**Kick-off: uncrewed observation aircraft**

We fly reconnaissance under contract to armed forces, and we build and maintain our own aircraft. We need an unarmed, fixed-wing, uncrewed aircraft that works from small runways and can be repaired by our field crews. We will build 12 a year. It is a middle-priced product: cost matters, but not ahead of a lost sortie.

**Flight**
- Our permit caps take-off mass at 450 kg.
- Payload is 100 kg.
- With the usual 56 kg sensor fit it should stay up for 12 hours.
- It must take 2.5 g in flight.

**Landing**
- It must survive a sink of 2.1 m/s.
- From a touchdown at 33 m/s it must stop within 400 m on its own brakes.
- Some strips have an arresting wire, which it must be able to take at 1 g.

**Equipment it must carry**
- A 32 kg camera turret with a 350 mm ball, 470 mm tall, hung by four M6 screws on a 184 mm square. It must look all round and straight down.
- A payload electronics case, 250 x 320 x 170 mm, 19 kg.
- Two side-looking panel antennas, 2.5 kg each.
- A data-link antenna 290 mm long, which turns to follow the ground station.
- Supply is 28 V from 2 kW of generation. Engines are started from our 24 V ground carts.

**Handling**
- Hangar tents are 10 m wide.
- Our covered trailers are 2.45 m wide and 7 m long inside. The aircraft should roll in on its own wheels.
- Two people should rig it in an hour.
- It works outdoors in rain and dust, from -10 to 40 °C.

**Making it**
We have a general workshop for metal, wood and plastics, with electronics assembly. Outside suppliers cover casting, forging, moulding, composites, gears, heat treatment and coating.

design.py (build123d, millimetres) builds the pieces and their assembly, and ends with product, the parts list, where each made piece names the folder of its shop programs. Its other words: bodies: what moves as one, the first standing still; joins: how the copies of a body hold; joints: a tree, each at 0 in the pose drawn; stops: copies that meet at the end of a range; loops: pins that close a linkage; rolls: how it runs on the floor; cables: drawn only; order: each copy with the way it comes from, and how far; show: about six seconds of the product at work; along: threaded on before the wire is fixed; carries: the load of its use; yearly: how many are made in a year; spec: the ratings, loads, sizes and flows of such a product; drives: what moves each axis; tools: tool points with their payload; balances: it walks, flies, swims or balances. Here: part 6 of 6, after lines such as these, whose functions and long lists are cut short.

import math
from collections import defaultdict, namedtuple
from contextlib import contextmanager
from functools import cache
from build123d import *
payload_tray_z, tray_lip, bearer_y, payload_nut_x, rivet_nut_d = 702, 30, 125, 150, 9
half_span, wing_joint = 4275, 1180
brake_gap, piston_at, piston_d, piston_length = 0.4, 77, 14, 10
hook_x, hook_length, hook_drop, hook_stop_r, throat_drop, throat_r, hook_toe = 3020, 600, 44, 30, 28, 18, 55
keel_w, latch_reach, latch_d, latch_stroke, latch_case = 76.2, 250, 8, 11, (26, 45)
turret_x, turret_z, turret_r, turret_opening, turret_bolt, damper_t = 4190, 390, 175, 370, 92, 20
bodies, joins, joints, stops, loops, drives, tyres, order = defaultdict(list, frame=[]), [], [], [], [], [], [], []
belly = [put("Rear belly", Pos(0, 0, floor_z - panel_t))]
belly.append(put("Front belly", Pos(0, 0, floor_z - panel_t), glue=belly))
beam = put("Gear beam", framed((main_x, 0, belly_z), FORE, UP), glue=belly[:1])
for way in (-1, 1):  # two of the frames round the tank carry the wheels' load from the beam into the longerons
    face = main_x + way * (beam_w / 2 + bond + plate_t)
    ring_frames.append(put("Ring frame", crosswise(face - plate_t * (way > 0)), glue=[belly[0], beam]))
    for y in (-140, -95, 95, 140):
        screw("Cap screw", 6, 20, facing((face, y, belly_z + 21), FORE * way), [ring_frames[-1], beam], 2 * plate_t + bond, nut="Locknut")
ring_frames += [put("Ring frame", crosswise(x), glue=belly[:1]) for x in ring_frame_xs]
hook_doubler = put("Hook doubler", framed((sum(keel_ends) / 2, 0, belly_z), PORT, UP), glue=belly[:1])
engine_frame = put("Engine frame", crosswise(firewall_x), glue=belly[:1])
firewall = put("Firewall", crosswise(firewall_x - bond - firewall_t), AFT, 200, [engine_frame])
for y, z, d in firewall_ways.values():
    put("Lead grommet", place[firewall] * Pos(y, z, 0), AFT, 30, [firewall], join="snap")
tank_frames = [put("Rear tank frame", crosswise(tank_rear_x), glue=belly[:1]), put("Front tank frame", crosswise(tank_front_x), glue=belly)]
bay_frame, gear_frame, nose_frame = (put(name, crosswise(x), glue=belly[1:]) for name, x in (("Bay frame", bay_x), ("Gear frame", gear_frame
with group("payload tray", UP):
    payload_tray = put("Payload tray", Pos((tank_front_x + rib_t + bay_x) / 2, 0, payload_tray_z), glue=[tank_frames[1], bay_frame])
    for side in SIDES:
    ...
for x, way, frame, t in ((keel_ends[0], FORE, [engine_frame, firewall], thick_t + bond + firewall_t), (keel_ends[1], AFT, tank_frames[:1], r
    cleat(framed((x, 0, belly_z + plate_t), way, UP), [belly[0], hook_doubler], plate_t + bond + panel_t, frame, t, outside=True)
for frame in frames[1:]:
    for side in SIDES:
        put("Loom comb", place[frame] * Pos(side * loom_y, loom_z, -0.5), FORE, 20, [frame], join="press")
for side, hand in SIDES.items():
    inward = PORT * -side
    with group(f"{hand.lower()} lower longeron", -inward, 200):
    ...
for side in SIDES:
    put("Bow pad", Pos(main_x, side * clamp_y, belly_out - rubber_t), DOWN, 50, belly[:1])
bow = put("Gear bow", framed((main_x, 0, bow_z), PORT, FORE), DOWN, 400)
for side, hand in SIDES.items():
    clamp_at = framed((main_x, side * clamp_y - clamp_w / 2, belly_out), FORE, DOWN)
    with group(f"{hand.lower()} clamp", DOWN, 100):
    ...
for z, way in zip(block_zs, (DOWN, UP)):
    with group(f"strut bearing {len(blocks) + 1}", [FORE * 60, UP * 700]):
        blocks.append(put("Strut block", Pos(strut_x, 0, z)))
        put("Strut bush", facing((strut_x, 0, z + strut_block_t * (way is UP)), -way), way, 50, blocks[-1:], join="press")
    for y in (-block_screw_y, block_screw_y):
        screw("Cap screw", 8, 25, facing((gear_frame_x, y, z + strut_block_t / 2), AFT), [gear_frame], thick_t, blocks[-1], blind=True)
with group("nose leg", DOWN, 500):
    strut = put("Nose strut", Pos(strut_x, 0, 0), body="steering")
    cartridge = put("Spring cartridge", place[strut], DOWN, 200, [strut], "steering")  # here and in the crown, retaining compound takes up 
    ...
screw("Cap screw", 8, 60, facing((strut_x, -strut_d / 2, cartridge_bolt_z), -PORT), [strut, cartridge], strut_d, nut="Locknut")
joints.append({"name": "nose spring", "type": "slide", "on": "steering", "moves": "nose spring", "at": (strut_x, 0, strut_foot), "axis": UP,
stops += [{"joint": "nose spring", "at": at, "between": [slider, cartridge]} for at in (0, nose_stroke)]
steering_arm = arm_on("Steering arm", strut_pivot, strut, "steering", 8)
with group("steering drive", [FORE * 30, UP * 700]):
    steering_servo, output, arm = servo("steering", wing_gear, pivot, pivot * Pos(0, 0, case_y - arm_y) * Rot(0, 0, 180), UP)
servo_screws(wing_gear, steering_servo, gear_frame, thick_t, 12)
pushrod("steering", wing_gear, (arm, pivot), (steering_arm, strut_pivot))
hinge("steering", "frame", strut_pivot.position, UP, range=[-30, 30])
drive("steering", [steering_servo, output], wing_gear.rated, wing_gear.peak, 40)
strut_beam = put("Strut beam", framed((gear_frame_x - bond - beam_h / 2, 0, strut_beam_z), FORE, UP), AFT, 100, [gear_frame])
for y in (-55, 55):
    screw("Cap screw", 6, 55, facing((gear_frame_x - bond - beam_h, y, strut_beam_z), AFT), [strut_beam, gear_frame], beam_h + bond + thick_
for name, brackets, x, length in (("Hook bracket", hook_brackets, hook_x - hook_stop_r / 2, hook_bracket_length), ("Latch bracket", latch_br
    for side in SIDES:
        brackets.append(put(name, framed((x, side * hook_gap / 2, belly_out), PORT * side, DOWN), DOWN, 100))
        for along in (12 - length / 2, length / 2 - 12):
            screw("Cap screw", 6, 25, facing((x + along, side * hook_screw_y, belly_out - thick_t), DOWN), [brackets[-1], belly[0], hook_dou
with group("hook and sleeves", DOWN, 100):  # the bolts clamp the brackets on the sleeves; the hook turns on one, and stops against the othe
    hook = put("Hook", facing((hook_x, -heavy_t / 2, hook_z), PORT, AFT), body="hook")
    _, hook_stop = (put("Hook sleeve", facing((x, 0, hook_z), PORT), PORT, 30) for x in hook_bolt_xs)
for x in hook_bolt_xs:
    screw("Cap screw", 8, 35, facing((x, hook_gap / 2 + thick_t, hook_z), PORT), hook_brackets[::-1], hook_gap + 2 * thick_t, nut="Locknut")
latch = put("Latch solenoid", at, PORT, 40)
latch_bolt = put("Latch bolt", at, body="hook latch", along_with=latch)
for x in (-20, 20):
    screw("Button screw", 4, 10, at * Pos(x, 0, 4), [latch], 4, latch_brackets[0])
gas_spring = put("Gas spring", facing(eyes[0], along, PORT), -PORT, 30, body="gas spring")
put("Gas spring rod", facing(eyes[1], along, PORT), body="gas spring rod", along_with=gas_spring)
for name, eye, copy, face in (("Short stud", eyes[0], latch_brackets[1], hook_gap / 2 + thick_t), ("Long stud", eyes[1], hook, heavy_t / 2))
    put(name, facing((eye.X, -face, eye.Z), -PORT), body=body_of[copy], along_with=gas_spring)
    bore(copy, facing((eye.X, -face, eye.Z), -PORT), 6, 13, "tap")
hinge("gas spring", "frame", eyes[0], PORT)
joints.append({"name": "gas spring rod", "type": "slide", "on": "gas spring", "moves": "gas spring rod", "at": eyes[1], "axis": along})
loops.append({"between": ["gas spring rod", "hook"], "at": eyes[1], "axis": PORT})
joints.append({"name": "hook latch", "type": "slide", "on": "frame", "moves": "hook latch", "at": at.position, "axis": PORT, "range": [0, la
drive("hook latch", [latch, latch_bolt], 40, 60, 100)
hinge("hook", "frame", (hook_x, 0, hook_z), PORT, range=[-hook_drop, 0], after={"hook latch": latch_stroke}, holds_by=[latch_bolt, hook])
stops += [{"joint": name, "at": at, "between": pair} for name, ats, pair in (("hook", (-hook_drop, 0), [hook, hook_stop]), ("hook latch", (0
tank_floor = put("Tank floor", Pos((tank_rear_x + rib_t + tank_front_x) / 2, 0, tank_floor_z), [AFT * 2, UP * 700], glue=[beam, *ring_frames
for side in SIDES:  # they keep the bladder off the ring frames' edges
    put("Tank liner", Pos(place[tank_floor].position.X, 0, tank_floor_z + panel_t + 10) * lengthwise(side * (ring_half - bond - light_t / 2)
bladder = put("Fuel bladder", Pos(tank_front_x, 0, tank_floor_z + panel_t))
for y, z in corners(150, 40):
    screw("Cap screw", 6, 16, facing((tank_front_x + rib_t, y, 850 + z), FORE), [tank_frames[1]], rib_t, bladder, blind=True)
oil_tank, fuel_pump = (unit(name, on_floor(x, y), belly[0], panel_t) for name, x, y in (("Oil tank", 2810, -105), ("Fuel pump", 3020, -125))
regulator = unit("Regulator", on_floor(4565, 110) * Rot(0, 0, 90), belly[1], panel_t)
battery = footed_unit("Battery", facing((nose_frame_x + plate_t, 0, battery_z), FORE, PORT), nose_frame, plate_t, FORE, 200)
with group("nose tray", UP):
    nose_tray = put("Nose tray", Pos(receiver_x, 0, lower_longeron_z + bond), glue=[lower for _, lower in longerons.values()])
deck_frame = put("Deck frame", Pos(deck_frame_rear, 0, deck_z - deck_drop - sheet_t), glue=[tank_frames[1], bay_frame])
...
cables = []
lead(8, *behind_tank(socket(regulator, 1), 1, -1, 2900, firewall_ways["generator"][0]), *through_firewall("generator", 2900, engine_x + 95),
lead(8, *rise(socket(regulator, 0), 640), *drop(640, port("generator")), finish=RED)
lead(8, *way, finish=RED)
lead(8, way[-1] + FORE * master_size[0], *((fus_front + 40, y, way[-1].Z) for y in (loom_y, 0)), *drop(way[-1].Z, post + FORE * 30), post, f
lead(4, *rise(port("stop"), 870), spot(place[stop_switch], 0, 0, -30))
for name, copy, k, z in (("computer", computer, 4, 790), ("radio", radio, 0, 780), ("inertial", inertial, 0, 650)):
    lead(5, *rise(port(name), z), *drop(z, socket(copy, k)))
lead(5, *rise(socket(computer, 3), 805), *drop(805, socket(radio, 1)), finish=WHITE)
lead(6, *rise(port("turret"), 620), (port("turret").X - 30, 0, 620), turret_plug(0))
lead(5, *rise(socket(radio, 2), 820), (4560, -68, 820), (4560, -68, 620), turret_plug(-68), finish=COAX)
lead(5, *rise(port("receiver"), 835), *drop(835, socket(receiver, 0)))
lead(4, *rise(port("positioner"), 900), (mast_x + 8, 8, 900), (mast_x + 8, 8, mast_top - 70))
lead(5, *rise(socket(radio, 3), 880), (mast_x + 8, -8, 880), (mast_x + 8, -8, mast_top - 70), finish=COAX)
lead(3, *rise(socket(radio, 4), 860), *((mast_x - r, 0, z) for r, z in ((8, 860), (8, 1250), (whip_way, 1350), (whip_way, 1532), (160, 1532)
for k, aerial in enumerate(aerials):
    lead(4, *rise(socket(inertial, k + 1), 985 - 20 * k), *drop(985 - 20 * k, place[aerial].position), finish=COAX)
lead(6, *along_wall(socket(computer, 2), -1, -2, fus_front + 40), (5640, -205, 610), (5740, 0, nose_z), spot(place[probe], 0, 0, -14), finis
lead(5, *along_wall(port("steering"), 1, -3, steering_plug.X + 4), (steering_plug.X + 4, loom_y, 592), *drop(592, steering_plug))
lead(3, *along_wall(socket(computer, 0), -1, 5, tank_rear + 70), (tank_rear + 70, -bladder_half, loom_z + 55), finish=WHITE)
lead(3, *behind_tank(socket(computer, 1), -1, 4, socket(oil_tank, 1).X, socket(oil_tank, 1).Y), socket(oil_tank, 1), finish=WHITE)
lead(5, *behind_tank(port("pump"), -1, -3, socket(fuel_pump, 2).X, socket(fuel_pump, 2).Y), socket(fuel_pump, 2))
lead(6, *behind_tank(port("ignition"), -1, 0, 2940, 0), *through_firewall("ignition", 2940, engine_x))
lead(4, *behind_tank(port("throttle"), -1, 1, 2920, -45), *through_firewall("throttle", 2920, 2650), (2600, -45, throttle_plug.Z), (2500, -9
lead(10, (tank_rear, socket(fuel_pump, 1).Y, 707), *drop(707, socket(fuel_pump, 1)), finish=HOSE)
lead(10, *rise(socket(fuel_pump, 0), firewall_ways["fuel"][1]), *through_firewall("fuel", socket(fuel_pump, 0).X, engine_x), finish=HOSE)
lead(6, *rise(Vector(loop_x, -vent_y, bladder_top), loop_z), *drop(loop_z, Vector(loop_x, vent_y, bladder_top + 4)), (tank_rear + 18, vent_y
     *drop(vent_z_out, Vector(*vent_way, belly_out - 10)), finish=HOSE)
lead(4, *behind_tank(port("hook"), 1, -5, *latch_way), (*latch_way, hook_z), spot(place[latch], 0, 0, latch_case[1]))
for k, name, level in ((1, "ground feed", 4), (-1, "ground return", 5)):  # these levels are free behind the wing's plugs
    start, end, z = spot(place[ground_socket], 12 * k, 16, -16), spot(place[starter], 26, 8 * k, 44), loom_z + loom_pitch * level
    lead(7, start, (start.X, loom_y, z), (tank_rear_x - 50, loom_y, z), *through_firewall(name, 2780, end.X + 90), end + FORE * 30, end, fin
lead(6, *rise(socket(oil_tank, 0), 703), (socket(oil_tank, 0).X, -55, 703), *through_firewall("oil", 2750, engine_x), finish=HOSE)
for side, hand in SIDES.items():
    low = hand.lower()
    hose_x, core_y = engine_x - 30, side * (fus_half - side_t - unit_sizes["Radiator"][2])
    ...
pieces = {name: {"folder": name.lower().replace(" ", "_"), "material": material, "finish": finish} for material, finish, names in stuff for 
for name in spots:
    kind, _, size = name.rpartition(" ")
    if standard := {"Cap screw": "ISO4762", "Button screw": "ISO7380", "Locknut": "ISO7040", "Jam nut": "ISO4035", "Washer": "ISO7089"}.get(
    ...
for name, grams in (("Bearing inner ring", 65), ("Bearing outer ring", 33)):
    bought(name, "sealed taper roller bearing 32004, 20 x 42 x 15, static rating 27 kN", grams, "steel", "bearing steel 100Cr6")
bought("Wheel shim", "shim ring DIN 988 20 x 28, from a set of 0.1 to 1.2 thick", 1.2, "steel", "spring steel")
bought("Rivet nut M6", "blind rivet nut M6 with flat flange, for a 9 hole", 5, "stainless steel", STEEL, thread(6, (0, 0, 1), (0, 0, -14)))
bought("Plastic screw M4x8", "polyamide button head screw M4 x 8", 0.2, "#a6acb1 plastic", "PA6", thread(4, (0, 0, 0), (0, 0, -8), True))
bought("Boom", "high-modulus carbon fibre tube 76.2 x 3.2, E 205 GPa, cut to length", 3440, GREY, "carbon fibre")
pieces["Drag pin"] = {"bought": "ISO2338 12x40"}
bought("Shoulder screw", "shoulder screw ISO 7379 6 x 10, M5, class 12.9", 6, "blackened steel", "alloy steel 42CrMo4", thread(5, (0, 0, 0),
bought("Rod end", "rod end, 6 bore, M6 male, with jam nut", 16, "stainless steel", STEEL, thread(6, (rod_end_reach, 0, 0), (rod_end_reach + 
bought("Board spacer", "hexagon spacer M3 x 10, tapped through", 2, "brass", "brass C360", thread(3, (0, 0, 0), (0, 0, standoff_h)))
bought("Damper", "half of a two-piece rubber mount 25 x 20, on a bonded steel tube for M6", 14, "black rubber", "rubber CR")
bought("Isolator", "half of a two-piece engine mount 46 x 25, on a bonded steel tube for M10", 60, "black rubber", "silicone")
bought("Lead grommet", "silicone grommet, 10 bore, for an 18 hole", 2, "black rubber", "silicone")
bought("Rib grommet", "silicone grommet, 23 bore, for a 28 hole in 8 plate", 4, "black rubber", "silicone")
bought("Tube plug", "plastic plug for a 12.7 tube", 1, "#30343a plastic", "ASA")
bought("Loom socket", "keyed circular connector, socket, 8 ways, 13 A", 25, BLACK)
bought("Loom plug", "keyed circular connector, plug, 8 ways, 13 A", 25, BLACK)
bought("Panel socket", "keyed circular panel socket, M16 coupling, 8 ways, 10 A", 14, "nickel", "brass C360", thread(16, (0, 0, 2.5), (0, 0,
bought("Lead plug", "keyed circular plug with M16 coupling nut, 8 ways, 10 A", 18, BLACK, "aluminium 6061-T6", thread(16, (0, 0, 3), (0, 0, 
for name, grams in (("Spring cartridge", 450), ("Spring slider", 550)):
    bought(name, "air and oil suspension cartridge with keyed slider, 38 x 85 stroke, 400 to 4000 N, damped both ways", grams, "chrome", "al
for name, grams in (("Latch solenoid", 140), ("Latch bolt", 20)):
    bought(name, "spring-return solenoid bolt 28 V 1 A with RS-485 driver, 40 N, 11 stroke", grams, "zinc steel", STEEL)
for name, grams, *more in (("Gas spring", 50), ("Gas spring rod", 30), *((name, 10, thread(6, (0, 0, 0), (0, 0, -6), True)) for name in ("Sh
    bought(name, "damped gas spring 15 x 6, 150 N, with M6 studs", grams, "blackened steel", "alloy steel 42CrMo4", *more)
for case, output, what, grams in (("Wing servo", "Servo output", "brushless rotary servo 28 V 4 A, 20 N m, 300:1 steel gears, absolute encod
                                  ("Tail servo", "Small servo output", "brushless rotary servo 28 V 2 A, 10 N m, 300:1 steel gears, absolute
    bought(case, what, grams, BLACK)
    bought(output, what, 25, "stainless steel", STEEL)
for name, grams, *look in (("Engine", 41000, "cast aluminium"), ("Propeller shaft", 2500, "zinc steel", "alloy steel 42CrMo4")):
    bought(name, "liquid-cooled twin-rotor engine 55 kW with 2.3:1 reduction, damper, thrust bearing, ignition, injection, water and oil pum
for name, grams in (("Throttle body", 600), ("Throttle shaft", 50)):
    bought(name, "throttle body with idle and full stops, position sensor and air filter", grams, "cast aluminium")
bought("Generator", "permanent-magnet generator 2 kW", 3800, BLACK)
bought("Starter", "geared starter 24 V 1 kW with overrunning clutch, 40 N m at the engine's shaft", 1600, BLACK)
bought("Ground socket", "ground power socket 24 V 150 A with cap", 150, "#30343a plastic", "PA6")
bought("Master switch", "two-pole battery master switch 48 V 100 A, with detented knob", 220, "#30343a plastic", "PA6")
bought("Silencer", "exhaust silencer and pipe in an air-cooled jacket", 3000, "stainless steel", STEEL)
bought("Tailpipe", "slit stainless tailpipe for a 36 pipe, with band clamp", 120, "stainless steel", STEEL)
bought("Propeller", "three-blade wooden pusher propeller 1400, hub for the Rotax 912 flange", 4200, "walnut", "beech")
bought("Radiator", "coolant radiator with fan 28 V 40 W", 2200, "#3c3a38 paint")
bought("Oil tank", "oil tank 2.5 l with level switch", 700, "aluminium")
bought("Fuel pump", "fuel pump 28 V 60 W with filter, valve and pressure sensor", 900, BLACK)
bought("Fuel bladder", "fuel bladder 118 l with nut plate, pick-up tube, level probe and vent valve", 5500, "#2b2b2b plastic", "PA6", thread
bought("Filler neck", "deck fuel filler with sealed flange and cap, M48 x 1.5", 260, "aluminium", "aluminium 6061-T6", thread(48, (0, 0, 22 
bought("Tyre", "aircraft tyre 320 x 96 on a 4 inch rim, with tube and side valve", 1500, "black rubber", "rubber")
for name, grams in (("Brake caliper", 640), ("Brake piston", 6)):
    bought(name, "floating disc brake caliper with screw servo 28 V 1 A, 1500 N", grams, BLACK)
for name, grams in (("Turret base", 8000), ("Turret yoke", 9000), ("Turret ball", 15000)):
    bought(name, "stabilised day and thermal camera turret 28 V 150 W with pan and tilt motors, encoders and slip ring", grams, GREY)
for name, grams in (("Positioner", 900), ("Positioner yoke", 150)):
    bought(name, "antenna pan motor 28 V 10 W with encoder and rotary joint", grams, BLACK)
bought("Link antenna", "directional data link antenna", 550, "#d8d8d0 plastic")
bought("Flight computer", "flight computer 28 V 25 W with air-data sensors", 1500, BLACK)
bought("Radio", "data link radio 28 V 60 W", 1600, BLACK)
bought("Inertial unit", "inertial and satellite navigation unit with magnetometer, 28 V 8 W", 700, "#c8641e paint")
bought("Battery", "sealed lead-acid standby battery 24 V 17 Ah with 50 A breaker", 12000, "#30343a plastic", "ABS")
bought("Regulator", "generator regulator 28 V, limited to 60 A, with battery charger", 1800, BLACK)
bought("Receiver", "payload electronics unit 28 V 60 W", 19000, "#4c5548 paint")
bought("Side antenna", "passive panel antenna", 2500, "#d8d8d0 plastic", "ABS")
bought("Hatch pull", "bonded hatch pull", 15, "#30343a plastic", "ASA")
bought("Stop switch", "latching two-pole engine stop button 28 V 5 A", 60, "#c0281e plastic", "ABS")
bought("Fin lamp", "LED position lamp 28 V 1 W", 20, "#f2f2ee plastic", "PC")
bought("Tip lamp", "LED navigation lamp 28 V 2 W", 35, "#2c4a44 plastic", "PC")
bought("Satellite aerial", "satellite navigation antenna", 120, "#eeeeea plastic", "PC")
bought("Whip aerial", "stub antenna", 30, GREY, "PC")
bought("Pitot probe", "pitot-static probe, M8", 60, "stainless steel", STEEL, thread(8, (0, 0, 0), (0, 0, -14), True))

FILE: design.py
product = {
    "name": "Twin-boom observation aircraft",
    "yearly": 12,
    "pieces": pieces,
    "bodies": dict(bodies),
    "joins": joins,
    "joints": joints,
    "loops": loops,
    "stops": stops,
    "drives": drives,
    "tools": [{"on": payload_tray, "at": [turret_x, 0, payload_tray_z], "payload_kg": 100}],
    "carries": [{"on": [payload_tray], "newtons": 980}, {"on": [tank_floor], "newtons": 830}],  # payload and fuel
    "balances": True,  # it flies
    "cables": cables,
    "order": order,
    "rolls": {"along": [1, 0, 0], "wheels": tyres},
    "show": [
        {"move": {"left aileron": 20, "right aileron": -20, "elevator": 20, "left rudder": 25, "right rudder": -25, "steering": 30, "propeller": 360,
                  "left brake": brake_gap, "right brake": brake_gap}, "seconds": 1},
        {"move": {"left aileron": -20, "right aileron": 20, "elevator": -20, "left rudder": -25, "right rudder": 25, "steering": -30, "propeller": 1080}, "seconds": 1.2},
        {"move": {"left aileron": 0, "right aileron": 0, "elevator": 0, "left rudder": 0, "right rudder": 0, "steering": 0, "left flap": 35, "right flap": 35, "throttle": 80,
                  "turret pan": -90, "turret tilt": -30, "antenna pan": 120, "propeller": 2160, "left brake": 0, "right brake": 0}, "seconds": 1.4},
        {"move": {"roll": 2000, "elevator": -15, "turret pan": 180, "turret tilt": -80, "antenna pan": 360, "propeller": 5040}, "seconds": 2.4, "steady": True},
        {"move": {"hook latch": latch_stroke, "propeller": 5220}, "seconds": 0.2},
        {"move": {"hook": -hook_drop, "propeller": 5760}, "seconds": 0.7},
    ],
    "spec": {"size": [5950, 2 * half_span, None], "grams": 301000, "volts": 28, "watts": 2000},
}
